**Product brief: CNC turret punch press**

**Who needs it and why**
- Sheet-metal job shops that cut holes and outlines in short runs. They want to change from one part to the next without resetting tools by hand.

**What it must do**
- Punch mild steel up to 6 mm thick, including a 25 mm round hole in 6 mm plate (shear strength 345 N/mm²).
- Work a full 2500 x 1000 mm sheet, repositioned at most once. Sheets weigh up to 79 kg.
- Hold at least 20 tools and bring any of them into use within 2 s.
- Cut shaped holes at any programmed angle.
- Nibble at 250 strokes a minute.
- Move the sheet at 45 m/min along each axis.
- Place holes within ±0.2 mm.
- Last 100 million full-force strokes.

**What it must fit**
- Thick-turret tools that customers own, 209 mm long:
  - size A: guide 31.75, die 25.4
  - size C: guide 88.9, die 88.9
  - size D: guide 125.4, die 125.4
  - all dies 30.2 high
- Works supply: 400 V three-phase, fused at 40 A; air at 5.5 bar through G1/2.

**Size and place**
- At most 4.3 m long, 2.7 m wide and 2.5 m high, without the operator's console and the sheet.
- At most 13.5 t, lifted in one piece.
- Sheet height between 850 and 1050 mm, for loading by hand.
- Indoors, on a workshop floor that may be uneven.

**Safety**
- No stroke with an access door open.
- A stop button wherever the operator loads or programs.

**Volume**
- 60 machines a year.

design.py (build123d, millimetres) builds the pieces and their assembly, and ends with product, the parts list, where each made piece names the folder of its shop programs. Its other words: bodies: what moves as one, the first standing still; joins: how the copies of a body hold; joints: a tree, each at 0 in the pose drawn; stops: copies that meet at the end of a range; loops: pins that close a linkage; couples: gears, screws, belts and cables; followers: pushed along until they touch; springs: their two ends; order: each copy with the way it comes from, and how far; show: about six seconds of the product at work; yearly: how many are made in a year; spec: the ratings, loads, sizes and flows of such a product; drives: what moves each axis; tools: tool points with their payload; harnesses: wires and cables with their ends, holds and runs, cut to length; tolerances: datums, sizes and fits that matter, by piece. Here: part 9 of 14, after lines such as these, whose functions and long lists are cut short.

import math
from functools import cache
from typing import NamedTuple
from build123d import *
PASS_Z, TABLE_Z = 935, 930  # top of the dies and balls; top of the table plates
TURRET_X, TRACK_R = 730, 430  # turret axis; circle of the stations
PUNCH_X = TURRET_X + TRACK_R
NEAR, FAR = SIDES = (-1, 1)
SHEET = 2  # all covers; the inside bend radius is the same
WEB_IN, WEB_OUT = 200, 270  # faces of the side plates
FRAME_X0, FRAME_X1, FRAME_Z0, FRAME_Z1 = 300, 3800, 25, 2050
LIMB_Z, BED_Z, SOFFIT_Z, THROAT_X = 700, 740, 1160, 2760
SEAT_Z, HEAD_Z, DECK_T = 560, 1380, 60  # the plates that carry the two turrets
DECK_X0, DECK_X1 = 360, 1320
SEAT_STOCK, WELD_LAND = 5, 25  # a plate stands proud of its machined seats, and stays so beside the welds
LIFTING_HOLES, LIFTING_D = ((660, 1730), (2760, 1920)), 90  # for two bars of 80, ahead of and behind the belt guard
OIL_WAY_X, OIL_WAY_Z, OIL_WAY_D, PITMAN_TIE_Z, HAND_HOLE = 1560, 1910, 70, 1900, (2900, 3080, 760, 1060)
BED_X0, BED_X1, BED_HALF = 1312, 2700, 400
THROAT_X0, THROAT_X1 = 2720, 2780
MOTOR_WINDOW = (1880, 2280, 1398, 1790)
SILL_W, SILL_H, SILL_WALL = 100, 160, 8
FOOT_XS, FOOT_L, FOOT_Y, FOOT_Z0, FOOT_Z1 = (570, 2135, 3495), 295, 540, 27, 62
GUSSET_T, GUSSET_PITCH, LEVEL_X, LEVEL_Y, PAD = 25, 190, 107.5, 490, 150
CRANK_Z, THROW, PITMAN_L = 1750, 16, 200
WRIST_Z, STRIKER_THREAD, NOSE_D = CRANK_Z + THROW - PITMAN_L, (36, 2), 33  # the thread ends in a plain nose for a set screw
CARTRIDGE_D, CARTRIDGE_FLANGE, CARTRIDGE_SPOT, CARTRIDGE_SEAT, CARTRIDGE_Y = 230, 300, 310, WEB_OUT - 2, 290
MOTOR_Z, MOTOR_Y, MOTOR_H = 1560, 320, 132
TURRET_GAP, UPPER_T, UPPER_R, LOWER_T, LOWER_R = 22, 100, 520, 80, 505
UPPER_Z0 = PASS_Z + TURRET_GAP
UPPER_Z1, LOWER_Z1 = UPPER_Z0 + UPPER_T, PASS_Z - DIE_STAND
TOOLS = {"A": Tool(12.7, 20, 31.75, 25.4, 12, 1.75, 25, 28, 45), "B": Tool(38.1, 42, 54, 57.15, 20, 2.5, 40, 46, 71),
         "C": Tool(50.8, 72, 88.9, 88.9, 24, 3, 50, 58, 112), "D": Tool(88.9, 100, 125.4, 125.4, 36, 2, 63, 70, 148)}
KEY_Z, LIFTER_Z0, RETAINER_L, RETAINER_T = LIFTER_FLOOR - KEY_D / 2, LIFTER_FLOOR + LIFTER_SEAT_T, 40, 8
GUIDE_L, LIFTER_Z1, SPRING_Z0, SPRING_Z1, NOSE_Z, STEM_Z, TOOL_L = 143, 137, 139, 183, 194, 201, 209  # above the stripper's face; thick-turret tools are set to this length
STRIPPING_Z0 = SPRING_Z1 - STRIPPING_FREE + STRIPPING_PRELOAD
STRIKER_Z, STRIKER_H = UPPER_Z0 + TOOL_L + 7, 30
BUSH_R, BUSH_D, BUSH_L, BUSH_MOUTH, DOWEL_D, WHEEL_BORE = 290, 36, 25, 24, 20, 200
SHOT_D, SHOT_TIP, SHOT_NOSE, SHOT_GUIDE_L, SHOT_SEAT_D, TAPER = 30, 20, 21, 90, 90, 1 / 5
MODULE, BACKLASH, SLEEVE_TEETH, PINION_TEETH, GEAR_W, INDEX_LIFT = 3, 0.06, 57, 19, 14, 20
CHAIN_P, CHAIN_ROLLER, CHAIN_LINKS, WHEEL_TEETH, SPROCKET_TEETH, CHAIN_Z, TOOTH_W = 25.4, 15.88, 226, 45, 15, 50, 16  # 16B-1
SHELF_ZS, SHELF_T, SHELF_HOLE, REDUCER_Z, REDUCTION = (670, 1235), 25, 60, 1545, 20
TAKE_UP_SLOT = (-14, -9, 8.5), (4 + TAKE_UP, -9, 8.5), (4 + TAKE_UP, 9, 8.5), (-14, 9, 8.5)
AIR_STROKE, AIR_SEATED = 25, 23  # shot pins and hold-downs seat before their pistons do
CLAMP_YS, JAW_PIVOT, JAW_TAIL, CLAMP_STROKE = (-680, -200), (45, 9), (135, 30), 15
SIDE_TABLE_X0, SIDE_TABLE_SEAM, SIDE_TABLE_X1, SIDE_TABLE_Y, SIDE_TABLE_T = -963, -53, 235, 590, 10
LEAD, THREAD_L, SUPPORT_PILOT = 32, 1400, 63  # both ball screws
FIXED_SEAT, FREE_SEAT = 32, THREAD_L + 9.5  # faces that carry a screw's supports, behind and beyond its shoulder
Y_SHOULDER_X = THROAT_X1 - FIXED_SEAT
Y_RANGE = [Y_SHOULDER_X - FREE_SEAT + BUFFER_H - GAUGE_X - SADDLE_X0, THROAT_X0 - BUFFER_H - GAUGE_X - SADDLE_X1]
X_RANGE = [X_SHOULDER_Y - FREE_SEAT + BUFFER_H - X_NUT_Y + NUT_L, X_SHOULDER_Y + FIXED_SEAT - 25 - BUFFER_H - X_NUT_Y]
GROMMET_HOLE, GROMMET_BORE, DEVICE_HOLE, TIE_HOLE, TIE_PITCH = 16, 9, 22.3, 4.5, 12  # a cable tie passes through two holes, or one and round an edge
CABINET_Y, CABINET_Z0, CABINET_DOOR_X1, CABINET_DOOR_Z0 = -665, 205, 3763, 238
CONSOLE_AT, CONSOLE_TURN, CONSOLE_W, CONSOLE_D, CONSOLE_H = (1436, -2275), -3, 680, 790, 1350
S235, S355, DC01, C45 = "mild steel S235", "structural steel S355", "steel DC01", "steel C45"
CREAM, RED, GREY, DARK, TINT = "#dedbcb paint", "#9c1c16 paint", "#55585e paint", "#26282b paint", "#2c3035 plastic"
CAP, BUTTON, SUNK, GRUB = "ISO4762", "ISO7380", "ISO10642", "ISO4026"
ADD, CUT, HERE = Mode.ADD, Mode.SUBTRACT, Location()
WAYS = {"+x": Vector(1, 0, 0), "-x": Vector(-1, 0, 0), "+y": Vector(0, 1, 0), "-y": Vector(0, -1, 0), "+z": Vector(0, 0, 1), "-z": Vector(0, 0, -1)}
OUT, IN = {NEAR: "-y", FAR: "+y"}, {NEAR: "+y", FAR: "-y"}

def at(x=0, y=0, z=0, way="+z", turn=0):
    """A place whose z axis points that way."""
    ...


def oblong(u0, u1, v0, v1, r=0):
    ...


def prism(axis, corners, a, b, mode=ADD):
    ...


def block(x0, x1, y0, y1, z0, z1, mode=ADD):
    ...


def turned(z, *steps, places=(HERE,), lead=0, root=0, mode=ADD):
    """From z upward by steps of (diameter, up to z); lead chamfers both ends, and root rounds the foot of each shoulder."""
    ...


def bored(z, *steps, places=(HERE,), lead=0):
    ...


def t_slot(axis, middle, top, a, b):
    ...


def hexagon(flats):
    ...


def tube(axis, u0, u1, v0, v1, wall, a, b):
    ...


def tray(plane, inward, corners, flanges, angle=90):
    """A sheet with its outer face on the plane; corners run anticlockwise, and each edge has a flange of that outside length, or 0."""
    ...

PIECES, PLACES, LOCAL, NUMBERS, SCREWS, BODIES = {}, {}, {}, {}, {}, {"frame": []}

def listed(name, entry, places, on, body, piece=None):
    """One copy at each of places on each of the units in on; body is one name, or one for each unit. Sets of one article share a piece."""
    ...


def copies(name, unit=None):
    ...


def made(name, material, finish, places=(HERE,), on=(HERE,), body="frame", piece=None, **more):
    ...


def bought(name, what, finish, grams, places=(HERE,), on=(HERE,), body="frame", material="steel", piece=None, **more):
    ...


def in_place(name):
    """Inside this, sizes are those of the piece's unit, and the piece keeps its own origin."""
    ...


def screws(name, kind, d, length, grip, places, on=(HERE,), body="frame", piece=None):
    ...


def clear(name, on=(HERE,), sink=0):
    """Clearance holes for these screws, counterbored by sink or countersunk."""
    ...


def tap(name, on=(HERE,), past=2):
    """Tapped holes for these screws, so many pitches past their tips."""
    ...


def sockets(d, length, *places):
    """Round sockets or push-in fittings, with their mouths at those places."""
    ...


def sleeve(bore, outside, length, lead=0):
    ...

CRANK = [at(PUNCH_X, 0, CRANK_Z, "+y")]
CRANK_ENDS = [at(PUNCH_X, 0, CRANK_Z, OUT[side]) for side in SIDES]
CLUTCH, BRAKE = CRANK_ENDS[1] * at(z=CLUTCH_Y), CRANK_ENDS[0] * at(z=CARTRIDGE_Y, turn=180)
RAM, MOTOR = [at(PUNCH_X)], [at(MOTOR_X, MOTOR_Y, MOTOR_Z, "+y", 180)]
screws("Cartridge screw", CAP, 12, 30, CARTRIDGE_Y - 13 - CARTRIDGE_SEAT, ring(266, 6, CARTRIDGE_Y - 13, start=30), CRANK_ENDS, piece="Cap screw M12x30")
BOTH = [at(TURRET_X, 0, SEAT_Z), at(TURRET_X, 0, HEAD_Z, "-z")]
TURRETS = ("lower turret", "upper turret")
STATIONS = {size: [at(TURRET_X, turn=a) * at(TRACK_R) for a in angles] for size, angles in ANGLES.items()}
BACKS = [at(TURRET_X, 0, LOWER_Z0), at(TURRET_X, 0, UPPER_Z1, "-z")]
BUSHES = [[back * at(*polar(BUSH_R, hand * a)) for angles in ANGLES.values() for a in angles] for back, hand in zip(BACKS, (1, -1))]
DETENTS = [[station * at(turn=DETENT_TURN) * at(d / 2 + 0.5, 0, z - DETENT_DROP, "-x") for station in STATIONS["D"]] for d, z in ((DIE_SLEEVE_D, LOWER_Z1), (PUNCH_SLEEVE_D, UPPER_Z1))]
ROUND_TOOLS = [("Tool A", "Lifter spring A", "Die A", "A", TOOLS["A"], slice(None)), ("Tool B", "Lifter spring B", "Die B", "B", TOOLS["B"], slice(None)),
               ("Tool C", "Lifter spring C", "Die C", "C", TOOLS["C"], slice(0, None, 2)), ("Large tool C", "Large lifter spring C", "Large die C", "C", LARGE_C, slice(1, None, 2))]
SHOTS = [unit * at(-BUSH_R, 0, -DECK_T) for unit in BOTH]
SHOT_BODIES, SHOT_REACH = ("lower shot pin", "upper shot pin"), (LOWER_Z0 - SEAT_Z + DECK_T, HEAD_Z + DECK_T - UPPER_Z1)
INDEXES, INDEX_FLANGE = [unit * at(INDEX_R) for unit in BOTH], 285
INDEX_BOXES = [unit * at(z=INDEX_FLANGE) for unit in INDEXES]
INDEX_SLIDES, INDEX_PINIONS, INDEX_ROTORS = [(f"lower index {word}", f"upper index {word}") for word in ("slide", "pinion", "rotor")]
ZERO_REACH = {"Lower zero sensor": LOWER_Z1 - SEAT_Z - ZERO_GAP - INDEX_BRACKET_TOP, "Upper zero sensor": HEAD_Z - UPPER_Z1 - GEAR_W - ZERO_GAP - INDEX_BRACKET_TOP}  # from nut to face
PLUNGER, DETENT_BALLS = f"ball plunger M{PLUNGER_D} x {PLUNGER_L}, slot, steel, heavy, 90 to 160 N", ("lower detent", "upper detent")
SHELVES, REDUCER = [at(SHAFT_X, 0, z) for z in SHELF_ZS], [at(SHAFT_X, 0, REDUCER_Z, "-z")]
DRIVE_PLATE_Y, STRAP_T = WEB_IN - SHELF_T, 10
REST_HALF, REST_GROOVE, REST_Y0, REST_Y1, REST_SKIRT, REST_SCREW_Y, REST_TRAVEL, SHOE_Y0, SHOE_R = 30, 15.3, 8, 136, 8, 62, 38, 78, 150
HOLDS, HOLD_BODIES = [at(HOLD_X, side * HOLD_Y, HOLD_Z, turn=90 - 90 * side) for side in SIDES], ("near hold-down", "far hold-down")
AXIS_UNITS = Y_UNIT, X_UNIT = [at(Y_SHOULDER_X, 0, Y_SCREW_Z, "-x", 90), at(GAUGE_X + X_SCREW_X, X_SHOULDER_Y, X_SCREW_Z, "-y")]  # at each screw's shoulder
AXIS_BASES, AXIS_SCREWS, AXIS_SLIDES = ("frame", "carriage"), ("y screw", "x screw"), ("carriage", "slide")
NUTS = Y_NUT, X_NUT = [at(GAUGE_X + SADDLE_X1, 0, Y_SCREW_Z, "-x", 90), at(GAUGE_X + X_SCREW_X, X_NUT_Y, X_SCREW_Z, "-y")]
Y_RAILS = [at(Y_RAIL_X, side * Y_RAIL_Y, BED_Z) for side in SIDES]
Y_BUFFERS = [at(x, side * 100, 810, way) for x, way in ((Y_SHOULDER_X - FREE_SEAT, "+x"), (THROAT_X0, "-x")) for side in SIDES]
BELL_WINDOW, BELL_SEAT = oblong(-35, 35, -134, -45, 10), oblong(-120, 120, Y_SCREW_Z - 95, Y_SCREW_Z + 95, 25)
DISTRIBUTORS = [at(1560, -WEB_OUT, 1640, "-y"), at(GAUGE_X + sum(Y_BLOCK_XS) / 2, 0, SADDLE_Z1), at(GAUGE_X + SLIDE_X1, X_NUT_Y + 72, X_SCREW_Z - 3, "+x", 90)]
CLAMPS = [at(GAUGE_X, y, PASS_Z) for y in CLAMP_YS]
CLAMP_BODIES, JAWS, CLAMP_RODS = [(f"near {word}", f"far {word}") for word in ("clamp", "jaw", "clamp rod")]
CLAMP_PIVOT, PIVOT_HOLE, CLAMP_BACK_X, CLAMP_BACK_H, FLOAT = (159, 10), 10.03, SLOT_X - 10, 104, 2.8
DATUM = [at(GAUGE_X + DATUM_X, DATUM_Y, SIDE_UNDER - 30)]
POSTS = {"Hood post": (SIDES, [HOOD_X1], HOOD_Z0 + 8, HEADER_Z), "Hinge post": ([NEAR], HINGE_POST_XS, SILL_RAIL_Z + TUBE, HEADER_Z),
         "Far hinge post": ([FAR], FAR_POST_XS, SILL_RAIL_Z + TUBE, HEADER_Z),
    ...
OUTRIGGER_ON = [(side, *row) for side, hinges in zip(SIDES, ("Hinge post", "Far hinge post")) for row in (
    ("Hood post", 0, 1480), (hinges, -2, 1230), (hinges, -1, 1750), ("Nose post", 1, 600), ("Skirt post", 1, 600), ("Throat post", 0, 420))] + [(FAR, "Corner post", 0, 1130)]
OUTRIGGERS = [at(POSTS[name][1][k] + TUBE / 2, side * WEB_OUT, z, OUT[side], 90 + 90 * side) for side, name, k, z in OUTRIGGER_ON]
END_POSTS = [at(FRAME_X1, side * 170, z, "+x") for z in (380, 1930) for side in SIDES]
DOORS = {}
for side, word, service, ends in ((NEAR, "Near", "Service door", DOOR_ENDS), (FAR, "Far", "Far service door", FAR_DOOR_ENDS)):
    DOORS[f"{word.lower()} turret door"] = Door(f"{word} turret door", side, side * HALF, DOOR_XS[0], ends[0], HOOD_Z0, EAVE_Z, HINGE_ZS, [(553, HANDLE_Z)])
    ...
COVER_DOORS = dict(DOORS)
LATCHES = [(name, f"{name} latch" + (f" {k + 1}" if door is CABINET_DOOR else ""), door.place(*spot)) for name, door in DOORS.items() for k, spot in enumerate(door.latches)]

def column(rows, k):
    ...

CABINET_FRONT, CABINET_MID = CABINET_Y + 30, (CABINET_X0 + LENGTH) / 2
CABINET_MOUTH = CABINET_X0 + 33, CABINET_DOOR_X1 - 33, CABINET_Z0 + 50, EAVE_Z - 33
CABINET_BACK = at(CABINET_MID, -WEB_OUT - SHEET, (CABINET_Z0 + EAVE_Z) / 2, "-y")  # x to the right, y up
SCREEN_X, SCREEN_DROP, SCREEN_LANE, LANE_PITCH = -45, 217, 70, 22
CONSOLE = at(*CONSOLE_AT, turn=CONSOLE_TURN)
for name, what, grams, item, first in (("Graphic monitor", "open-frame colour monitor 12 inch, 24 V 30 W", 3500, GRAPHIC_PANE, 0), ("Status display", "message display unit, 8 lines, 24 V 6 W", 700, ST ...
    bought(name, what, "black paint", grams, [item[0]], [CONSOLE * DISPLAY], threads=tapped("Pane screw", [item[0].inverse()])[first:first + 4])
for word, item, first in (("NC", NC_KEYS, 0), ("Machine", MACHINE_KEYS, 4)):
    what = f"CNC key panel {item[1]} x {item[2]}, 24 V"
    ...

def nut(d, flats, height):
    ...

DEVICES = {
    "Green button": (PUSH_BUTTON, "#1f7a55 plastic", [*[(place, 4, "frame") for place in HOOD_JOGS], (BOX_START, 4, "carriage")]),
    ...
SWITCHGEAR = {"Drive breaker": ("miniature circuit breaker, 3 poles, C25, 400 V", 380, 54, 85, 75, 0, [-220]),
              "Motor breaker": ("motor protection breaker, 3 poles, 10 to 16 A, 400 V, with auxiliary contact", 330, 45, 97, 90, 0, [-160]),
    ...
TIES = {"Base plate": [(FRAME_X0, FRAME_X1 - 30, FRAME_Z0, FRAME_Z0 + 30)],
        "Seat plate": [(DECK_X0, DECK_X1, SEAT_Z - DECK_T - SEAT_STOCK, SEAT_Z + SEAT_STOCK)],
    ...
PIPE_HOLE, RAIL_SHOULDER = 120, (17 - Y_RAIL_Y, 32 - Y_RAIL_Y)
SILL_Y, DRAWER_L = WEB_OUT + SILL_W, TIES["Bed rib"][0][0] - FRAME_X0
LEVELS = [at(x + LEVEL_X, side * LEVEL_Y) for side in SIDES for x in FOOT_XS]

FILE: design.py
made("Levelling pad", S235, GREY, LEVELS)
listed("Levelling bolt", {"bought": "ISO4017 M30x100"}, [at(z=120)], LEVELS, "frame")
listed("Levelling nut", {"bought": "ISO4032 M30"}, [at(z=FOOT_Z1)], LEVELS, "frame")

def side_plate(name, side):
    with BuildPart() as p, in_place(name):
        y0, y1 = side * WEB_IN, side * WEB_OUT
        prism("y", [(FRAME_X0, FRAME_Z0), (FRAME_X1, FRAME_Z0), (FRAME_X1, FRAME_Z1), (760, FRAME_Z1), (DECK_X0, 1560), (DECK_X0, HEAD_Z),
                    (1350, HEAD_Z, 60), (1420, SOFFIT_Z, 20), (THROAT_X, SOFFIT_Z, 60), (THROAT_X, LIMB_Z, 60), (FRAME_X0, LIMB_Z)], y0, y1)
        prism("y", oblong(*MOTOR_WINDOW, 40), y0, y1, CUT)
        prism("y", oblong(*HAND_HOLE, 60), y0, y1, CUT)  # to the Y motor and the jack screws
        bored(WEB_IN, (LIFTING_D, WEB_OUT), places=[at(x, 0, z, OUT[side]) for x, z in LIFTING_HOLES])
        bored(WEB_IN, (OIL_WAY_D, WEB_OUT), places=[at(OIL_WAY_X, 0, OIL_WAY_Z, OUT[side])])
        bored(WEB_IN, (CARTRIDGE_D, CARTRIDGE_SEAT), (CARTRIDGE_SPOT, WEB_OUT), places=CRANK_ENDS)
        with Locations(*PLACES["Drive plate screw"]):  # take-up slots
            prism("z", TAKE_UP_SLOT, WEB_IN - WEB_OUT - STRAP_T, 0, CUT)
        tap("Belt guard screw")
        tap("Distributor screw", DISTRIBUTORS)
        tap("Cartridge screw", CRANK_ENDS)
        tap("Outrigger screw", OUTRIGGERS)
        tap("Hold-down bracket screw", HOLDS)
        tap("Cabinet screw", [CABINET_BACK])
        tap("Wall unit screw")
        tap("Sensor box screw", SENSOR_BOXES)
        tap("Earth screw", [CABINET_BACK])
    return p.part


def make_near_side_plate():
    return side_plate("Near side plate", NEAR)


def make_far_side_plate():
    return side_plate("Far side plate", FAR)


def tie(name):
    x0, x1, z0, z1 = TIES[name][0]
    block(x0, x1, -WEB_IN, WEB_IN, z0, z1)


def plain_tie(name, hole=0):
    x0, x1, z0, z1 = TIES[name][0]
    with BuildPart() as p, in_place(name):
        tie(name)
        if hole:  # for pipes and cables
            bored(0, (hole, x1 - x0), places=[at(x0, 0, (z0 + z1) / 2, "+x")])
    return p.part


def make_base_plate():
    return plain_tie("Base plate")


def make_soffit_plate():
    return plain_tie("Soffit plate")


def make_crown_plate():
    return plain_tie("Crown plate")


def make_head_wall():
    with BuildPart() as p:
        add(plain_tie("Head wall", PIPE_HOLE))
        with in_place("Head wall"):
            x0, x1, *_ = TIES["Head wall"][0]
            bored(x0, (TIE_HOLE, x1), places=[at(0, side * TIE_PITCH / 2, PITMAN_TIE_Z, "+x") for side in SIDES])
    return p.part


def chain_rib(name, hole):
    x0, x1, z0, z1 = TIES[name][0]
    with BuildPart() as p:
        add(plain_tie(name, hole))
        bored(-25, (12, 0), places=[at((x1 - x0) / 2, side * REST_SCREW_Y, z1 - z0) for side in SIDES])
    return p.part


def make_bed_rib():
    return chain_rib("Bed rib", PIPE_HOLE)


def make_head_rib():
    return chain_rib("Head rib", 0)


def make_rear_tie():
    with BuildPart() as p:
        add(plain_tie("Rear tie", PIPE_HOLE))
        with in_place("Rear tie"):
            bored(-30, (10, 0), places=END_POSTS)
    return p.part


def turret_deck(name, k, bore):
    tie(name)
    for z in TIES[name][0][2:]:
        block(DECK_X0, DECK_X1, WELD_LAND - WEB_IN, WEB_IN - WELD_LAND, z - SEAT_STOCK, z + SEAT_STOCK, CUT)
    bored(-DECK_T, (DOWEL_D, 0), places=[BOTH[k]])
    bored(-DECK_T, (bore, 0), places=[BOTH[k] * at(TRACK_R)])
    bored(0, (SHOT_SEAT_D, DECK_T), places=[SHOTS[k]])
    clear("Spindle screw", [BOTH[k]])
    clear("Index post screw", [INDEXES[k]])
    tap("Shot housing screw", [SHOTS[k]])


def make_seat_plate():
    with BuildPart() as p, in_place("Seat plate"):
        turret_deck("Seat plate", 0, 110)
        clear("Anvil screw", RAM)
    return p.part


def make_head_plate():
    with BuildPart() as p, in_place("Head plate"):
        turret_deck("Head plate", 1, 160)
        tap("Ram guide screw", RAM)
    return p.part


def make_throat_plate():
    with BuildPart() as p, in_place("Throat plate"):
        tie("Throat plate")
        prism("x", BELL_SEAT, THROAT_X1, THROAT_X1 + SEAT_STOCK, CUT)
        bored(-FIXED_SEAT, (SUPPORT_PILOT, Y_SHOULDER_X - THROAT_X0), places=[Y_UNIT])  # FK25 mount
        bored(-20, (10, 0), places=Y_BUFFERS)
        tap("Fixed support screw", [Y_UNIT])
        tap("Motor bell screw", [Y_UNIT])
    return p.part


def make_bed_plate():
    with BuildPart() as p, in_place("Bed plate"):
        block(BED_X0, BED_X1, -BED_HALF, BED_HALF, LIMB_Z, BED_Z)
        block(BED_X0, BED_X1, *RAIL_SHOULDER, BED_Z, BED_Z + SEAT_STOCK)  # the near rail lies against this shoulder
        tap("Y rail screw", Y_RAILS)  # rail bed 35
        for name in ("Screw bracket screw", "Bearer screw", "Rail arm screw"):
            tap(name)
    return p.part


def make_motor_shelf():
    x0, x1, z0, _ = MOTOR_WINDOW
    with BuildPart() as p, in_place("Motor shelf"):
        block(x0 + 40, x1 - 40, -WEB_OUT - 12, WEB_OUT + 12, z0, MOTOR_Z - MOTOR_H)
        for place in PLACES["Main motor screw"][:2]:  # the motor slides to tighten the belts
            t_slot("x", place.position.Y, MOTOR_Z - MOTOR_H, x0, x1)
    return p.part


def make_slug_chute():
    return sleeve(111, 127, 280)


def make_slug_drawer():
    with BuildPart() as p:
        tray(Plane.XY, 1, oblong(0, DRAWER_L, 0.5 - WEB_IN, WEB_IN - 0.5), [120] * 4)
        prism("x", oblong(-55, 55, 70, 100, 14), 0, SHEET, CUT)  # hand hole
    return p.part


def make_sill():
    with BuildPart() as p:
        tube("x", -SILL_W / 2, SILL_W / 2, 0, SILL_H, SILL_WALL, 0, FRAME_X1 - FRAME_X0)
    return p.part


def make_foot():
    half = (FOOT_Z1 - FOOT_Z0) / 2
    with BuildPart() as p:
        block(0, FOOT_L, 0, FOOT_Y - SILL_Y, -half, half)
        bored(-half, (30, half), places=[at(LEVEL_X, LEVEL_Y - SILL_Y)])
        bored(-half, (24, half), places=[at(FOOT_L - 40, LEVEL_Y - SILL_Y)])  # for an anchor M20
    return p.part


def make_foot_gusset():
    reach, high = FOOT_Y - SILL_Y - 5, FRAME_Z0 + SILL_H - 16 - FOOT_Z1
    with BuildPart() as p:
        prism("x", [(0, 0), (reach, 0), (reach, high - 20), (reach - 20, high), (0, high)], -GUSSET_T / 2, GUSSET_T / 2)
    return p.part


def make_levelling_pad():
    with BuildPart() as p:
        prism("z", oblong(-PAD / 2, PAD / 2, -PAD / 2, PAD / 2, 5), 0, FRAME_Z0)
        bored(20, (31, FRAME_Z0))
    return p.part


def make_levelling_bolt():
    with BuildPart() as p:
        turned(-100, (30, 1), lead=0.6)
        prism("z", hexagon(46), 0, 18.7)
    return p.part


def make_levelling_nut():
    return nut(30, 46, 25.6)


# ======== Cable ways and sensor boxes
def facing(origin, x_way, z_way):
    return Plane(origin, x_dir=WAYS[x_way], z_dir=WAYS[z_way]).location


class Row(NamedTuple):
    place: Location
    carriers: list  # what its rails are welded to
    count: int = 1
    pitch: float = 0
    body: str = "frame"


# Slotted flats, welded on edge before painting. Lines lie along them in lanes, and each tie passes through the slots on both sides of its lane.
TIE_L, TIE_T, LANES, LANE_EDGE, TIE_SLOT, TIE_END = 2 * WEB_IN, 4, 5, 21, (24, 8), 30
HEAD_RAIL_Z, BED_RAIL_Z, TIP_RAIL_Z, RISER_X, RISER_Z, TOP_RAIL_X, CROSSING_X = 1330, 675, 510, 2850, 800, 2400, 2900
NEAR_PLATE, FAR_PLATE = ["Near side plate-1"], ["Far side plate-1"]
TIE_ROWS = {"head": Row(facing((2760, -WEB_OUT, HEAD_RAIL_Z), "-x", "+z"), NEAR_PLATE, 3, 480),
            "bed": Row(facing((2730, -WEB_OUT, BED_RAIL_Z), "-x", "+z"), NEAR_PLATE, 3, 480),
            "far": Row(facing((1400, WEB_OUT, HEAD_RAIL_Z), "+x", "+z"), FAR_PLATE, 3, 480),
            "riser": Row(facing((RISER_X, -WEB_OUT, RISER_Z), "+z", "+x"), NEAR_PLATE, 2, 720),
            "upper nose": Row(facing((1175, -WEB_OUT, HEAD_Z + 20), "-x", "+z"), NEAR_PLATE, 2, 410),
            "lower nose": Row(facing((1120, -WEB_OUT, TIP_RAIL_Z), "-x", "+z"), NEAR_PLATE, 2, 410),
            "rear": Row(facing((CROSSING_X, -WEB_IN, 880), "+y", "+x"), NEAR_PLATE + FAR_PLATE),
            "motor": Row(facing((2260, -WEB_IN, MOTOR_WINDOW[3] + 10), "+y", "+z"), NEAR_PLATE + FAR_PLATE),
            "lower front": Row(facing((1455, -WEB_IN, LIMB_Z - 50), "+y", "+z"), NEAR_PLATE + FAR_PLATE),
            "upper front": Row(facing((1470, -WEB_IN, SOFFIT_Z + 40 + TIE_T), "+y", "+z"), ["Soffit plate-1"]),
            "oil": Row(facing((OIL_WAY_X + 65, -WEB_IN, OIL_WAY_Z - OIL_WAY_D / 2), "+y", "+z"), NEAR_PLATE + FAR_PLATE),
            "top": Row(facing((TOP_RAIL_X, -WEB_IN, FRAME_Z1), "+y", "+x"), ["Crown plate-1"]),
            "lip": Row(facing((CABINET_MOUTH[1] + 15, CABINET_FRONT + SHEET, 520), "+z", "-x"), ["Cabinet-1"]),
            "door": Row(facing((3650, CABINET_Y + SHEET, 1370), "+z", "-x"), ["Cabinet door-1"], body="cabinet door"),
            "console": Row(CONSOLE * facing((720, CONSOLE_W - SHEET, 600), "+z", "+x"), ["Console side-2"])}
TIE_XS = [TIE_END, TIE_L / 2, TIE_L - TIE_END]
TIE_RAILS = [(where, row.place * at(k * row.pitch)) for where, row in TIE_ROWS.items() for k in range(row.count)]
made("Tie rail", S235, GREY, on=column(TIE_RAILS, 1), body=[TIE_ROWS[where].body for where, _ in TIE_RAILS])


def tie_rails(*rows):
    return [copy for copy, (where, _) in zip(copies("Tie rail"), TIE_RAILS) if where in rows]


def tie_stations(where):
    """The three of a single rail, or those at both ends of each rail of a row."""
    row = TIE_ROWS[where]
    return [(copy, row.place * at(k * row.pitch + x)) for k, copy in enumerate(tie_rails(where)) for x in TIE_XS[::1 if row.count == 1 else 2]]


def make_tie_rail():
    width = 2 * LANE_EDGE + LANE_PITCH * (LANES - 1)
    with BuildPart() as p:
        with BuildSketch():
            Rectangle(TIE_L, width, align=Align.MIN)
            with Locations(*[(x, width / 2) for x in TIE_XS]), GridLocations(0, LANE_PITCH, 1, LANES + 1):
                SlotOverall(*TIE_SLOT, mode=CUT)
        extrude(amount=-TIE_T)
    return p.part


# The switches on the head and in the bed plug into a box each, and one cable leads from it to the cabinet.
SENSOR_BOXES, SENSOR_BOX_L, SENSOR_BOX_H = [at(1700, -WEB_OUT, 1470, "-y"), at(1600, -WEB_OUT, 530, "-y")], 200, 20
BOX_PORTS, BOX_TRUNK = [at(16 * k - 88, 0, SENSOR_BOX_H + 6) for k in range(10)], at(84, 0, SENSOR_BOX_H + 8)
screws("Sensor box screw", CAP, 6, 16, 4, [at(side * (SENSOR_BOX_L / 2 + 9), 0, 4) for side in SIDES], SENSOR_BOXES, piece="Wall unit screw")
bought("Sensor box", "passive distribution box, 10 ports M8 3-pole with caps, trunk plug M12 12-pole, 24 V 1.5 A", "dark grey plastic", 160, on=SENSOR_BOXES, material="PA6")


def make_sensor_box():
    with BuildPart() as p:
        prism("z", oblong(-SENSOR_BOX_L / 2 - 18, SENSOR_BOX_L / 2 + 18, -15, 15, 5), 0, 4)
        block(-SENSOR_BOX_L / 2, SENSOR_BOX_L / 2, -15, 15, 4, SENSOR_BOX_H)
        sockets(8, 6, *BOX_PORTS)
        sockets(12, 8, BOX_TRUNK)
        clear("Sensor box screw")
    return p.part


# ======== Joins
def each(*names):
    """Copies, from names of pieces, names of copies and lists of copies."""
    return [copy for name in names for copy in (name if isinstance(name, list) else copies(name) if name in PLACES else [name])]


def join(kind, first, second):
    """The copies of the first, shared evenly among those of the second."""
    a, b = each(first), each(second)
    return [[copy, b[k * len(b) // len(a)], kind] for k, copy in enumerate(a)]


def pairs(kind, *rows):
    return [row for first, second in rows for row in join(kind, first, second)]


def carried(body, *names):
    return [copy for copy in each(*names) if copy in BODIES[body]]


def balls_in(name, side, x0, x1):
    return [copy for copy, place in zip(copies(name), LOCAL[name]) if x0 < place.position.X < x1 and side * place.position.Y >= 0]


def both(name):
    return [f"Near {name}-1", f"Far {name}-1"]


TURRET_DISCS, BEAM_WALLS = ["Lower turret-1", "Upper turret-1"], each("Beam end wall", "Beam fixed wall", "Beam motor wall")
TABLE_BALLS = {"Nose table-1": copies("Ball transfer"), "Centre table-1": each("Sprung ball transfer", "Hold-down anvil")}
for side, word in zip(SIDES, ("Near", "Far")):
    TABLE_BALLS[f"{word} side table-1"] = balls_in("Side ball transfer", side, SIDE_TABLE_X0, SIDE_TABLE_SEAM)
    TABLE_BALLS[f"{word} rear table-1"] = balls_in("Side ball transfer", side, SIDE_TABLE_SEAM, SIDE_TABLE_X1)
JOINS = [
    *pairs("weld", *[(each(*TIES, "Bed plate", "Motor shelf"), plate) for plate in both("side plate")],
           ("Jack lug", ["Far side plate-1", "Far side plate-1", "Motor shelf-1"]), (each("Bearing shelf", "Reducer shelf"), "Drive plate"),
           ("Slug chute", "Seat plate"), ("Sill", both("side plate")), ("Foot", "Sill"), ("Foot gusset", "Foot"), ("Foot gusset", "Sill"),
           *[(copies("Roof post")[k::2], plate) for k, plate in enumerate(both("side plate"))]),
    *pairs("weld", *[(name, both("floor rail")) for name in ("Nose post", "Skirt post", "Throat post", "Low door post")],
           ("Hood post", each("Near header", "Door header")), ("Hinge post", "Near header"), ("Far hinge post", each("Door header", "Far header")), ("Panel post", both("header")),
           *[(name, each("Lintel rail", "Far lintel rail")) for name in ("Throat post", "Low door post", "Panel post")],
           ("Hinge post", "Lintel rail"), ("Far hinge post", each("Header lug", "Far lintel rail")),
           ("Nose post", "Nose rail"), ("Skirt post", "Skirt rail"), ("Skirt rail", "Throat post"), ("Throat filler", "Throat post"),
           ("Corner post", "Far floor rail"), ("Corner post", "Far header"), ("Outrigger foot", "Outrigger"),
           ("Outrigger", [copies(name, POSTS[name][0].index(side))[k] for side, name, k, _ in OUTRIGGER_ON]), ("Rail arm", "Roller rail")),
    *pairs("weld", (each("Beam bottom flange", "Beam top flange", BEAM_WALLS), "Beam web"), (BEAM_WALLS, "Beam bottom flange"), (BEAM_WALLS, "Beam top flange"),
           *[(name, "Table girder") for name in ("Table runner", "Girder flange", "Table rib")], ("Table rib", "Table edge bar"), ("Table front bar", "Table edge bar")),
    *pairs("weld", (each("Hood sill", "Hood top"), "Hood"), ("Roof hip", "Front roof"), ("Roof gable", "Rear roof"), (each("Cabinet floor", "Cabinet top", "Cabinet pilaster"), "Cabinet"),
           ("Console side", "Console top"), ("Console side", "Console front"), (each("Console side", "Console front"), "Console base"), ("Loop clamp", "Near floor rail"),
           *[(carried(name, "Hinge leaf"), carried(name, door.piece)) for name, door in DOORS.items()],
           (copies("Hinge bracket")[:-3], each("Hinge post", "Low door post-1", "Far hinge post", "Low door post-2")),
           (copies("Hinge bracket")[-3:], "Cabinet"), ("Earth stud", each("Cabinet", "Cabinet door", "Console side-2"))),
    *[[rail, carrier, "weld"] for where, row in TIE_ROWS.items() for rail in tie_rails(where) for carrier in row.carriers],
    *pairs("press", ("Pitman bush", "Pitman"), ("Wrist bush", "Ram"), ("Ram bush", "Ram guide"), ("Index bush", TURRET_DISCS), ("Retainer", "Guide"),
           ("Main bearing inner ring", "Eccentric shaft"), ("Flywheel bearing inner ring", "Eccentric shaft"), ("Flywheel bearing outer ring", "Flywheel"),
           ("Turret bearing outer ring", TURRET_DISCS),
           ("Turret bearing inner ring", "Turret spindle"), ("Free support bearing", "Ball screw"), ("Guide key", "Guide"),
           ("Spindle dowel", "Turret spindle"), ("Spindle dowel", each("Seat plate", "Head plate")),
           ("Jaw pin", "Clamp body"), ("Clamp pivot", "Clamp body"), ("Die pin", "Die D"), ("Eye pin", "Clamp eye"), ("Access panel nut", "Nose skirt"), *[(balls, table) for table, balls in TABLE_BALLS.items()]),
    *pairs("clamp", ("Crank encoder hub", "Eccentric shaft"), ("Motor pulley", "Main motor shaft"), ("Drive sprocket", "Drive shaft"), ("Shaft bearing inner ring", "Drive shaft"),
           ("Turret coupling", "Drive shaft"), ("Turret coupling", "Turret gearbox shaft"), ("Turret gearbox hub", "Turret motor shaft"),
           (each("Y coupling", "X coupling"), "Ball screw"), ("Y coupling", "Y motor shaft"), ("X coupling", "X motor shaft")),
    *pairs("glue", ("Hood window", "Hood"), *[(name, both("turret door")) for name in ("Door window", "Door shield")], (each("Long apron plate", "Short apron plate"), "Console apron"),
           ("NC keys", "NC keyboard"), ("Machine keys", "Machine keyboard"), ("Lamp lenses", "Lamp block"), ("Clamp scale", "Slide guard"),
           ("Cabinet seal", "Cabinet door"), ("Wiring duct", "Mounting plate"), ("Upright duct", "Cabinet"), ("Beam duct", "Beam bottom flange")),
    *join("snap", each("Cabinet fan", "Cabinet filter", "Cable entry"), "Cabinet"), *pairs("snap", *[(name, f"Hat rail-{row[5] + 1}") for name, row in SWITCHGEAR.items()]),
    *pairs("snap", ("Cable gland", ["Cabinet floor-1", "Console back-1"]), (each("Hose grommet", "Box plug"), "End box"), ("Skirt grommet", "Middle skirt"), ("Bearing circlip", "Bearing cartridge-1"),
           ("Blanking plug", "Display panel"), *[(carried(name, "Handle case"), carried(name, door.piece)) for name, door in COVER_DOORS.items()]),
    *pairs("rests", ("Levelling bolt", "Levelling pad"), *[(lifter, "Upper turret") for _, lifter, *_ in ROUND_TOOLS],
           ("Guide-2", "Lifter spring D-2"), ("Lifter spring D-2", "Lifter seat-2"), ("Lifter seat", "Punch sleeve")),
]

# ======== Motion
ALONG_X, ALONG_Y, ALONG_Z = [1, 0, 0], [0, 1, 0], [0, 0, 1]
CLAMP_OPEN, STROKE = CLAMP_STROKE - 1, 2 * THROW
CLAMP_LIFT = round(math.degrees(FLOAT / (CLAMP_PIVOT[0] - JAW_PIVOT[0])), 3)
# door: how far it opens, and what it meets there
SWINGS = {name: (106, carried(name, "Hinge leaf")[0].replace("leaf", "bracket")) for name in DOORS} | {"near low door": (95.7, "Cabinet-1")}
SHAFT_RATIO, INDEX_RATIO = WHEEL_TEETH / SPROCKET_TEETH, SLEEVE_TEETH / PINION_TEETH


def point(place, x=0, y=0, z=0):
    return [round(v, 3) for v in (place * Pos(x, y, z)).position]


def heading(place, sign=1):
    return [round(sign * v, 6) + 0 for v in Plane(place).z_dir]


def hinge(body, on, place, axis, **more):
    return {"name": body, "type": "hinge", "on": on, "moves": body, "at": point(place), "axis": axis, **more}


def slider(body, on, place, axis, travel, **more):
    return {"name": body, "type": "slide", "on": on, "moves": body, "at": point(place), "axis": axis, "range": travel, **more}


def stop(joint, value, *between):
    return {"joint": joint, "at": value, "between": list(between)}


def couple(follows, driver, *between, **more):
    return {"follows": follows, "drive": driver, "between": list(between), **more}


def drive(joint, case, output, rated, peak, speed, **more):
    return {"joint": joint, "by": [case, output], "rated": rated, "peak": peak, "speed": speed, **more}


# body, what carries it, place, range along the place's z, cylinder, rod, newtons at 5.5 bar
CYLINDERS = [row for k in (0, 1) for row in (
    (SHOT_BODIES[k], "frame", SHOTS[k], [-AIR_SEATED, 0], f"Shot cylinder-{k + 1}", f"Shot cylinder rod-{k + 1}", 1080),
    (INDEX_SLIDES[k], "frame", INDEXES[k] * at(0, 78, 220), [-INDEX_LIFT, 0], f"Air slide body-{k + 1}", f"Air slide table-{k + 1}", 270),
    (HOLD_BODIES[k], "frame", HOLDS[k] * at(way="-z"), [0, AIR_SEATED], f"Hold-down cylinder-{k + 1}", f"Hold-down rod-{k + 1}", 1080),
    (CLAMP_RODS[k], CLAMP_BODIES[k], PLACES["Clamp rod"][k], [0, CLAMP_OPEN], f"Clamp cylinder-{k + 1}", f"Clamp rod-{k + 1}", 970))]
CYLINDERS.append(("datum pin", "carriage", DATUM[0], [0, AIR_STROKE], "Datum cylinder-1", "Datum rod-1", 440))
# The ends of travel at which a cylinder presses on its work: body, end, and the two that meet
SEATS = {(body, end): pair for k in (0, 1) for body, end, *pair in (
    (SHOT_BODIES[k], 0, each("Lower shot pin", "Upper shot pin")[k], copies("Index bush")[k * len(BUSHES[0]) + 1]),
    (HOLD_BODIES[k], AIR_SEATED, f"Hold-down pad-{k + 1}", f"Hold-down anvil-{k + 1}"),
    (CLAMP_RODS[k], 0, f"Clamp jaw-{k + 1}", f"Clamp body-{k + 1}"))}
TURRET_FREE = {**dict.fromkeys(SHOT_BODIES, -AIR_SEATED), **dict.fromkeys(INDEX_SLIDES, -INDEX_LIFT)}
JOINTS = [
    hinge("crank", "frame", CRANK[0], ALONG_Y), hinge("flywheel", "crank", CLUTCH, ALONG_Y, holds_by=["Clutch drum-1", "Clutch hub-1"]), hinge("main rotor", "frame", MOTOR[0], ALONG_Y),
    hinge("pitman", "crank", at(PUNCH_X, 0, CRANK_Z + THROW), ALONG_Y), slider("ram", "frame", at(PUNCH_X, 0, HEAD_Z), ALONG_Z, [-STROKE, 0]),
    hinge("lower turret", "frame", BACKS[0], ALONG_Z, after=TURRET_FREE), hinge("upper turret", "frame", BACKS[1], ALONG_Z),
    hinge("drive shaft", "frame", SHELVES[0], ALONG_Z), hinge("turret rotor", "frame", PLACES["Turret motor shaft"][0], ALONG_Z),
    hinge("die sleeve", "lower turret", at(PUNCH_X, 0, LOWER_Z1), ALONG_Z), hinge("punch sleeve", "upper turret", at(PUNCH_X, 0, UPPER_Z1), ALONG_Z),
    *[slider(DETENT_BALLS[k], TURRETS[k], DETENTS[k][0], heading(DETENTS[k][0], -1), [0, 2.8]) for k in (0, 1)],
    slider("guide", "punch sleeve", at(PUNCH_X, 0, UPPER_Z1), ALONG_Z, [-TURRET_GAP, 0]),
    slider("punch", "guide", at(PUNCH_X, 0, UPPER_Z1), ALONG_Z, [STRIKER_Z - STROKE - PASS_Z - TOOL_L, 0]),
    slider("carriage", "frame", Y_NUT, ALONG_X, Y_RANGE), hinge("y screw", "frame", Y_UNIT, ALONG_X),
    slider("slide", "carriage", X_NUT, ALONG_Y, X_RANGE), hinge("x screw", "carriage", X_UNIT, ALONG_Y),
    slider("slug drawer", "frame", PLACES["Slug drawer"][0], ALONG_X, [-DRAWER_L, 0], comes_out=True),
    *[hinge(body, "slide", clamp * at(CLAMP_PIVOT[0], 0, CLAMP_PIVOT[1]), ALONG_Y, range=[0, CLAMP_LIFT]) for body, clamp in zip(CLAMP_BODIES, CLAMPS)],
    *[slider(body, on, place, heading(place), travel) for body, on, place, travel, *_ in CYLINDERS],
    *[hinge(bodies[k], INDEX_SLIDES[k], INDEX_BOXES[k], ALONG_Z) for bodies in (INDEX_PINIONS, INDEX_ROTORS) for k in (0, 1)],
    *[hinge(jaw, body, clamp * at(JAW_PIVOT[0], 0, JAW_PIVOT[1]), ALONG_Y) for jaw, body, clamp in zip(JAWS, CLAMP_BODIES, CLAMPS)],
    *[hinge(name, "frame", door.hinges()[0], heading(door.hinges()[0]), range=[0, SWINGS[name][0]], holds_by="hand", after={latch: 90 for owner, latch, _ in LATCHES if owner == name})
      for name, door in DOORS.items()],
    *[hinge(latch, door, place, heading(place), range=[0, 90], holds_by="hand") for door, latch, place in LATCHES],
]

STOPS = [
    stop("carriage", Y_RANGE[0], "Saddle-1", "Y buffer-1"), stop("carriage", Y_RANGE[1], "Saddle-1", "Y buffer-3"),
    stop("slide", X_RANGE[0], "Nut housing-1", "X buffer-1"), stop("slide", X_RANGE[1], "Nut housing-1", "X buffer-2"),
    stop("guide", -TURRET_GAP, "Guide-1", "Die D-1"), stop("guide", 0, "Guide key-1", "Lifter seat-1"),
    stop("punch", 0, "Punch-1", "Retainer-1"), stop("slug drawer", 0, "Slug drawer-1", "Bed rib-1"),
    *[stop(body, end, *SEATS.get((body, end), (rod, cylinder))) for body, _, _, travel, cylinder, rod, _ in CYLINDERS for end in travel],
    *[stop(CLAMP_BODIES[k], 0, f"Jaw pin-{k + 1}", f"Clamp holder-{k + 1}") for k in (0, 1)],
    *[stop(name, angle, *carried(name, DOORS[name].piece), other) for name, (angle, other) in SWINGS.items()],
]
LOOPS = [{"between": ["pitman", "ram"], "at": [PUNCH_X, 0, WRIST_Z], "axis": ALONG_Y},
         *[{"between": [jaw, rod], "type": "slot", "at": point(clamp, JAW_TAIL[0], 0, JAW_TAIL[1]), "axis": ALONG_Y, "along": ALONG_X} for jaw, rod, clamp in zip(JAWS, CLAMP_RODS, CLAMPS)]]
COUPLES = [
    couple("main rotor", "crank", "Motor pulley-1", "Flywheel-1", belt="V-belt-1"),
    couple("drive shaft", "lower turret", "Drive sprocket-1", "Chain wheel-1", belt="Turret chain-1", ratio=SHAFT_RATIO),
    couple("upper turret", "drive shaft", "Chain wheel-2", "Drive sprocket-2", belt="Turret chain-2", ratio=1 / SHAFT_RATIO),
    couple("turret rotor", "drive shaft", "Turret gearbox hub-1", "Turret gearbox shaft-1", ratio=REDUCTION, unit=True),
    couple(INDEX_PINIONS[0], "die sleeve", "Index pinion-1", "Die sleeve-1", ratio=-INDEX_RATIO),
    couple(INDEX_PINIONS[1], "punch sleeve", "Index pinion-2", "Punch sleeve-1", ratio=-INDEX_RATIO),
    *[couple(INDEX_ROTORS[k], INDEX_PINIONS[k], f"Index motor shaft-{k + 1}", f"Index gearbox shaft-{k + 1}", ratio=REDUCTION, unit=True) for k in (0, 1)],
    *[couple(AXIS_SCREWS[k], AXIS_SLIDES[k], f"Ball screw-{k + 1}", f"Ball nut-{k + 1}", ratio=-360 / LEAD, unit=True) for k in (0, 1)],
]
FOLLOWERS = [{"joint": joint, "between": ["Punch head-1", "Striker-1"], "toward": 1} for joint in ("guide", "punch")]
FOLLOWERS += [{"joint": DETENT_BALLS[k], "between": [f"Ball plunger ball-{2 * k + 1}", sleeve], "toward": -1} for k, sleeve in enumerate(("Die sleeve-1", "Punch sleeve-1"))]
FOLLOWERS += [{"joint": body, "between": each(f"Clamp body-{k + 1}", "Sprung ball transfer", "Hold-down anvil", "Large die C-2"), "toward": -1} for k, body in enumerate(CLAMP_BODIES)]
SPRINGS = [{"copy": "Lifter spring D-1", "from": ["punch sleeve", [PUNCH_X, 0, UPPER_Z0 + LIFTER_Z0]], "to": ["guide", [PUNCH_X, 0, UPPER_Z0 + LIFTER_Z1]]},
           {"copy": "Stripping spring-1", "from": ["guide", [PUNCH_X, 0, UPPER_Z0 + STRIPPING_Z0]], "to": ["punch", [PUNCH_X, 0, UPPER_Z0 + SPRING_Z1]]}]
DRIVES = [
    drive("crank", "Main motor case-1", "Main motor shaft-1", 185, 460, 1700, brake=True),  # 36 N m through 125 : 640, with the clutch in
    drive("lower turret", "Turret motor case-1", "Turret motor shaft-1", 770, 1620, 180, brake=True),  # 14.3 N m through 20 and 15 : 45; the drive limits the peak to the gearbox's
    drive("carriage", "Y motor case-1", "Y motor shaft-1", 2530, 7590, 843),  # 14.3 N m on a lead of 32
    drive("slide", "X motor case-1", "X motor shaft-1", 1265, 3790, 843),  # 7.2 N m
    *[drive(body, f"Index motor case-{k}", f"Index motor shaft-{k}", 68, 160, 300) for k, body in ((1, "die sleeve"), (2, "punch sleeve"))],  # 1.27 N m through 20 and 19 : 57
    *[drive(body, cylinder, rod, newtons, newtons, 200) for body, _, _, _, cylinder, rod, newtons in CYLINDERS],
]


# ======== Order of assembly
def first(*names):
    return [{"put": each(*names)}]


def put(names, *moves):
    """One step; moves are pairs of way and travel, from the copy's place outward."""
    what = each(*names) if isinstance(names, tuple) else each(names)
    legs = [(list(WAYS[way]) if isinstance(way, str) else way, travel) for way, travel in zip(moves[::2], moves[1::2])]
    if len(legs) == 1:
        return [{"put": what, "from": legs[0][0], "travel": legs[0][1]}]
    return [{"put": what, "path": [[v * travel for v in way] for way, travel in legs]}]


def singly(names, *moves):
    return [step for copy in each(*names) for step in put(copy, *moves)]

def axial(name, travel, only=None, then=()):
    """Each copy along its own axis, side by side; a negative travel brings it from behind. In then, "in" and "out" are across the machine."""
    ways = {}
    for copy, place in zip(copies(name), PLACES[name]):
        if only is None or copy in only:
            ways.setdefault((*heading(place, math.copysign(1, travel)), NEAR if place.position.Y < -1 else FAR), []).append(copy)
    return [step for (*way, side), alike in ways.items() for step in put(alike, way, abs(travel), *[{"in": IN[side], "out": OUT[side]}.get(move, move) for move in then])]


def fasten(name, unit=None, only=None, travel=None, then=()):
    return axial(name, travel or SCREWS[name].length + 2, copies(name, unit) if only is None else only, then)


def group(name, steps, *moves):
    return [{"group": name, "steps": steps}, *put(f"@{name}", *moves)]


def of(k, *names):
    """The copies on unit k."""
    return [copy for name in names for copy in copies(name, k)]


def half(k, name):
    count = len(PLACES[name]) // 2
    return copies(name)[k * count:(k + 1) * count]


def put_in(steps):
    return [copy for step in steps for copy in (put_in(step["steps"]) if "group" in step else step["put"])]


def wound(name):
    return [{"put": [copy], "in_place": "wound"} for copy in copies(name)]


def frame_order():
    steps = first("Near side plate") + singly(TIES, "+y", 450) + put(tie_rails("lower front", "upper front", "rear", "motor", "oil"), "+y", 450)
    steps += put("Far side plate", "+y", 200) + put("Bed plate", "+y", 700) + put("Motor shelf", "+y", 600)
    steps += put("Slug chute", "-x", 950) + axial("Jack lug", 40)
    steps += put(tie_rails("head", "bed", "riser", "upper nose", "lower nose"), "-y", 20) + put(tie_rails("far"), "+y", 20) + put(tie_rails("top"), "+z", 20)
    for k, side in enumerate(SIDES):
        for name in ("Sill", "Foot", "Foot gusset", "Levelling pad"):
            steps += put(half(k, name), OUT[side], 200)
    steps += put("Roof post", "+z", 50) + put("Levelling nut", "+z", 150) + put("Levelling bolt", "+z", 200) + put("End post", "+x", 50)
    steps += put(copies("Jack screw")[:2], "-x", 35, "-y", 60, "+x", 900) + put("Jack screw-3", "-x", 35, "+z", 50, "+x", 120, "+y", 400)
    return steps + put("Chain rest", "+z", 20, "+x", 1800) + put("Chain rest screw", "+z", 57, "+x", 40, "-z", 20, "+x", 1760)


def y_axis_order():
    saddle = first("Saddle") + put(of(0, "Ball screw", "Ball nut"), "+x", 1100) + fasten("Ball nut screw", 0) + put("Oil distributor-2", "+z", 30) + fasten("Distributor screw", 1)
    bracket = first("Screw bracket") + put(of(0, "Free support housing", "Free support bearing"), "+x", 30) + fasten("Free support screw", 0)
    steps = put("Y rail", "+z", 50) + fasten("Y rail screw", travel=50) + put(copies("Y block")[1::2], "-x", 1100) + put(copies("Y block")[::2], "-x", 900)
    steps += group("saddle", saddle, "-x", 2600) + fasten("Y block screw", travel=80) + group("screw bracket", bracket, "-x", 60) + fasten("Screw bracket screw", travel=140) + axial("Y buffer", 20)
    steps += put(of(0, "Fixed support housing", "Fixed support inner"), "+x", 120) + fasten("Fixed support screw", 0) + put("Y coupling", "+x", 40)
    return steps + put("Motor bell", "+x", 130) + fasten("Motor bell screw") + put(("Y motor case", "Y motor shaft"), "+x", 80) + fasten("Y motor screw")


def index_order(k):
    out, back, front = heading(BOTH[k]), heading(BOTH[k], -1), ("-y", "+y")[k]
    head = first(of(k, "Index bracket")) + put(of(k, "Air slide body", "Air slide table"), ("+y", "-y")[k], 30) + fasten("Index bracket screw", k)
    head += put(of(k, "Index motor case", "Index motor shaft", "Index gearbox shaft"), back, 160) + singly(of(k, "Index gearbox screw"), back, 20)
    head += put(list(ZERO_REACH)[k], out, 30) + put(of(k, "Index pinion"), out, 40) + fasten("Pinion set screw", k)
    unit = first(of(k, "Index post")) + group(f"{INDEX_SLIDES[k]} head", head, front, 50) + fasten("Air slide screw", k)
    return group(f"{INDEX_SLIDES[k]} unit", unit, "-x", 1050) + fasten("Index post screw", k)


def press_order():
    pitman = first("Pitman") + put("Pitman bush", "+y", 120) + put("Oil fitting-1", "+z", 20)
    ram = first("Ram") + put("Wrist bush", "+y", 100) + group("bushed pitman", pitman, "+z", 120) + put("Wrist pin", "+y", 120) + fasten("Wrist set screw")
    flywheel = first("Flywheel") + put(("Flywheel bearing inner ring-1", "Flywheel bearing outer ring-1"), "-y", 40) + put("Flywheel spacer", "+y", 90)
    flywheel += put(("Flywheel bearing inner ring-2", "Flywheel bearing outer ring-2"), "+y", 40)
    steps = singly(("Anvil shim", "Anvil"), "-x", 950) + fasten("Anvil screw")
    steps += group("bushed guide", first("Ram guide") + put("Ram bush", "+z", 220) + put("Oil fitting-2", "-y", 20), "+z", 800) + fasten("Ram guide screw")
    steps += group("ram and pitman", ram, "+z", 850) + put("Striker", "-z", 40) + fasten("Striker set screw", travel=40) + put("Eccentric shaft", "+y", 660)
    for k, side in enumerate(SIDES):
        for names in (("Main bearing inner ring", "Main bearing outer ring"), ("Main bearing nut",), ("Bearing cartridge",)):
            steps += put(of(k, *names), OUT[side], 420)
    steps += put("Bearing circlip", "+y", 20)  # hung on the shaft ahead of its bearing, and set from above, between the side plates
    steps += fasten("Cartridge screw") + axial("Oil fitting", 20, copies("Oil fitting")[2:]) + put("Shaft key", "-z", 20) + put(("Brake housing", "Brake hub"), "-y", 90) + fasten("Brake screw")
    steps += put(("Crank encoder case", "Crank encoder hub"), "-y", 40) + fasten("Tether screw") + put("Oil distributor-1", "-y", 30) + fasten("Distributor screw", 0)
    steps += put("Abutment ring", "+y", 220) + group("flywheel on bearings", flywheel, "+y", 220) + put(("Clutch drum", "Clutch hub"), "+y", 110) + fasten("Clutch screw")
    steps += put("Clutch nut", "+y", 30) + put(("Rotary union", "Rotary union housing"), "+y", 30)
    steps += put(copies("Motor T-nut")[:2], "+x", 63, "+z", 40) + put(copies("Motor T-nut")[2:], "-x", 63, "+z", 40)
    steps += put(("Main motor case", "Main motor shaft"), "+y", 400) + fasten("Main motor screw")
    steps += put("Motor pulley", "+y", 80) + wound("V-belt") + put("Belt guard", "+y", 300) + fasten("Belt guard screw")
    return steps + put(("Flywheel lid", "Pulley lid"), "+y", 130) + fasten("Flywheel lid screw") + fasten("Pulley lid screw")


def tool_order(k):
    steps = first(of(k, "Guide")) + singly(of(k, "Lifter spring D", "Lifter seat"), "-z", 150) + axial("Guide key", 25, of(k, "Guide key"))
    steps += singly(of(k, "Punch", "Retainer", "Stripping spring", "Punch head"), "+z", 160) + fasten("Head set screw", k)
    return group(f"index tool {k + 1}", steps, "+z", 240)


def turret_order(k):
    out, back, rings = heading(BOTH[k]), heading(BOTH[k], -1), list(zip(of(k, "Turret bearing inner ring"), of(k, "Turret bearing outer ring")))
    steps = first(TURRET_DISCS[k]) + put(half(k, "Index bush"), back, 30) + put(of(k, "Chain wheel"), back, 30) + fasten("Chain wheel screw", k)
    steps += put(rings[0], back, 60) + put(of(k, "Turret spindle"), back, 260) + put(rings[1], out, 230) + put(of(k, "Spindle nut"), out, 200)
    steps += put(of(k, "Turret cap"), out, 20) + (fasten("Turret cap screw") if k else put("Brush panel", out, 20) + fasten("Brush panel screw"))
    steps += axial("Grease nipple", 15, half(k, "Grease nipple")) + put(("Die sleeve", "Punch sleeve")[k], "+z", 110)
    steps += put(half(k, "Sleeve keeper"), "+z", 70) + fasten("Keeper screw", only=half(k, "Keeper screw"))
    for n, place in enumerate(DETENTS[k]):
        steps += put(of(2 * k + n, "Ball plunger body", "Ball plunger ball"), heading(place, -1), 20)
    if k == 0:
        steps += [step for size in "ABC" for step in put(f"Die holder {size}", "+z", 80) + fasten(f"Holder {size} screw")]
    else:
        steps += [step for punch, lifter, *_ in ROUND_TOOLS for unit in zip(copies(punch), copies(lifter)) for step in put(unit, "+z", 240)] + tool_order(0) + tool_order(1)
    shot = first(("Lower shot housing", "Upper shot housing")[k]) + put(of(k, "Shot cylinder", "Shot cylinder rod"), back, 40) + fasten("Shot cylinder screw", k)
    shot += put(("Lower shot pin", "Upper shot pin")[k], out, 400)
    steps = group(f"{TURRETS[k]} unit", steps, "-x", 1000) + put(of(k, "Spindle dowel"), back, 90) + fasten("Spindle screw", k)
    return steps + group(f"{SHOT_BODIES[k]} unit", shot, back, SHOT_REACH[k] + 25) + fasten("Shot housing screw", k, travel=130)


def die_order():
    """Between the fitted turrets, as the operator changes them."""
    steps, lift = [], TURRET_GAP - 0.5
    for k, station in enumerate(STATIONS["D"]):
        pinned = first(of(k, "Die D")) + axial("Die pin", 15, of(k, "Die pin"))
        steps += group(f"index die {k + 1}", pinned, "+z", lift, heading(station * at(way="+x")), 160)
    for _, _, mate, *_ in ROUND_TOOLS:
        steps += [step for copy, place in zip(copies(mate), PLACES[mate]) for step in put(copy, "+z", lift, heading(place * at(way="+x")), 140)]
    return steps + [step for size in TOOLS for step in fasten(f"Die {size} set screw", travel=80, then=("out", 300))]


def turret_drive_order():
    bearings = [of(k, "Shaft bearing housing", "Shaft bearing inner ring") for k in (0, 1)]
    steps = first("Drive plate") + put(("Bearing shelf", "Reducer shelf"), "-y", 50) + put(bearings[0], "-y", 200) + put("Drive shaft", "+z", 1000)
    steps += put(bearings[1], "+z", 190, "-y", 200) + fasten("Shaft bearing screw", travel=80)
    steps += put("Drive sprocket-1", "-z", 60) + put("Drive sprocket-2", "+z", 130, "-y", 200) + put("Turret coupling", "+z", 200)
    steps += put(("Turret gearbox case", "Turret gearbox shaft", "Turret gearbox hub"), "+z", 120) + fasten("Turret gearbox screw", then=("out", 40))
    steps += put(("Turret motor case", "Turret motor shaft"), "+z", 80) + fasten("Turret motor screw")
    return group("turret drive", steps, "+x", 100, "+z", 1500) + put("Slot strap", "+y", 30) + fasten("Drive plate screw") + wound("Turret chain")


def fixed_table_order():
    steps = axial("Table leg", 125, then=("-x", 50))
    for k, side in enumerate(SIDES):
        steps += put(half(k, "Table bearer"), OUT[side], 55, "-x", 60, "+z", 100, OUT[side], 400)
    steps += fasten("Bearer screw", travel=200, then=("-x", 50)) + group("centre table", first("Centre table") + put(TABLE_BALLS["Centre table-1"], "+z", 20), "+x", 300, "+z", 45, "-y", 1400)
    return steps + group("throat table", first("Throat table") + axial("Clamp sensor", 22), "+z", 25, "-x", 40, "+z", 20, "-y", 1400) + fasten("Centre table screw")


def hold_down_order(k):
    steps = first(of(k, "Hold-down bracket")) + put(of(k, "Hold-down cylinder", "Hold-down rod"), "-z", 30) + fasten("Hold-down cylinder screw", k) + put(of(k, "Hold-down pad"), "-z", 30)
    return group(f"{HOLD_BODIES[k]} unit", steps, OUT[SIDES[k]], 300) + fasten("Hold-down bracket screw", k)


def bolted_frame(name, steps, side, outriggers):
    for piece in ("Outrigger", "Outrigger foot"):
        steps = steps + put([f"{piece}-{n + 1}" for n in outriggers], IN[side], 30)
    return group(name, steps, OUT[side], 500) + fasten("Outrigger screw", only=[copy for n in outriggers for copy in of(n, "Outrigger screw")], then=("+x", 60, "out", 300))


def side_order(k):
    """Roller rail, cover frame and fixed panels of one side."""
    out, word = OUT[SIDES[k]], ("Near", "Far")[k]
    steps = group(f"{word.lower()} roller rail", first(half(k, "Roller rail")) + put(half(k, "Rail arm"), IN[SIDES[k]], 30), "-x", 2400)
    steps += fasten("Rail arm screw", only=half(k, "Rail arm screw"), travel=130)
    lintel, hinge_posts = (("Lintel rail", "Hinge post"), ("Far lintel rail", copies("Far hinge post")[1]))[k]
    frame = first(f"{word} floor rail") + put(of(k, "Nose post", "Skirt post", "Throat post", "Low door post") + k * ["Corner post-1"], "+z", 50)
    frame += put((of(k, "Nose rail", "Skirt rail"), lintel), out, 50) + put((hinge_posts, of(k, "Panel post")), out, 50) + put(f"{word} header", "+z", 50)
    frame += put(half(k, "Throat filler"), out, 50) + (1 - k) * (put("Hood post-1", out, 50) + put("Loop clamp", "+y", 30))
    steps += bolted_frame(f"{word.lower()} cover frame", frame, SIDES[k], (range(6), range(8, len(OUTRIGGERS)))[k])
    if SIDES[k] == FAR:
        frame = first("Door header") + put(("Hood post-2", copies("Far hinge post")[0]), "-z", 50) + put("Header lug", "+x", 30)
        steps += bolted_frame("far door frame", frame, FAR, (6, 7)) + fasten("Header lug screw")
    steps += put(("Middle skirt", "Far middle skirt")[k], out, 100) + put(half(k, "Rear panel"), out, 100) + put(f"{word} rail cover", "-x", 2700)
    return steps + put(half(k, "Table roller"), out, 20)


def skirt_order():
    skirt = first("Nose skirt") + axial("Access panel nut", 10) + put("Kick plate", "+x", 1000) + fasten("Kick plate screw")
    steps = fasten("Middle skirt screw", only=copies("Middle skirt screw")[::2]) + fasten("Middle skirt screw", only=copies("Middle skirt screw")[1::2], travel=150)
    steps += fasten("Rear panel screw") + fasten("Rail cover screw") + group("nose skirt", skirt, "-x", 1000) + fasten("Nose skirt screw")
    steps += put("Access panel", "-y", 30) + fasten("Access panel screw") + put("Nose table", "-x", 520) + fasten("Nose table screw")
    return steps + put(TABLE_BALLS["Nose table-1"], "+z", 20) + put(("Y home sensor", "Skirt grommet"), "-y", 20) + fasten("Home sensor screw")


def controls(places):
    """Heads from the front, contact blocks from behind."""
    steps = []
    for name, (_, _, rows) in DEVICES.items():
        for k, (place, *_) in enumerate(rows):
            if any(place is wanted for wanted in places):
                steps += put(of(k, name), heading(place), 25) + put(of(k, f"{name} contacts"), heading(place, -1), 25)
    return steps


def clamp_order(k):
    steps = first(of(k, "Clamp body")) + put(of(k, "Clamp cylinder", "Clamp rod"), "+z", 80) + fasten("Clamp cylinder screw", k)
    steps += put(of(k, "Clamp eye"), "-z", 70) + put(of(k, "Clamp jaw"), "-x", 170) + put(of(k, "Eye pin"), "+y", 80)
    steps += put(of(k, "Clamp holder"), "+x", 140) + put(of(k, "Clamp pivot", "Jaw pin"), "+y", 100)
    return singly(of(k, "Clamp T-nut")[::-1], "-y", 900) + group(f"{JAWS[k]} unit", steps, "-x", 50) + fasten("Clamp screw", k)
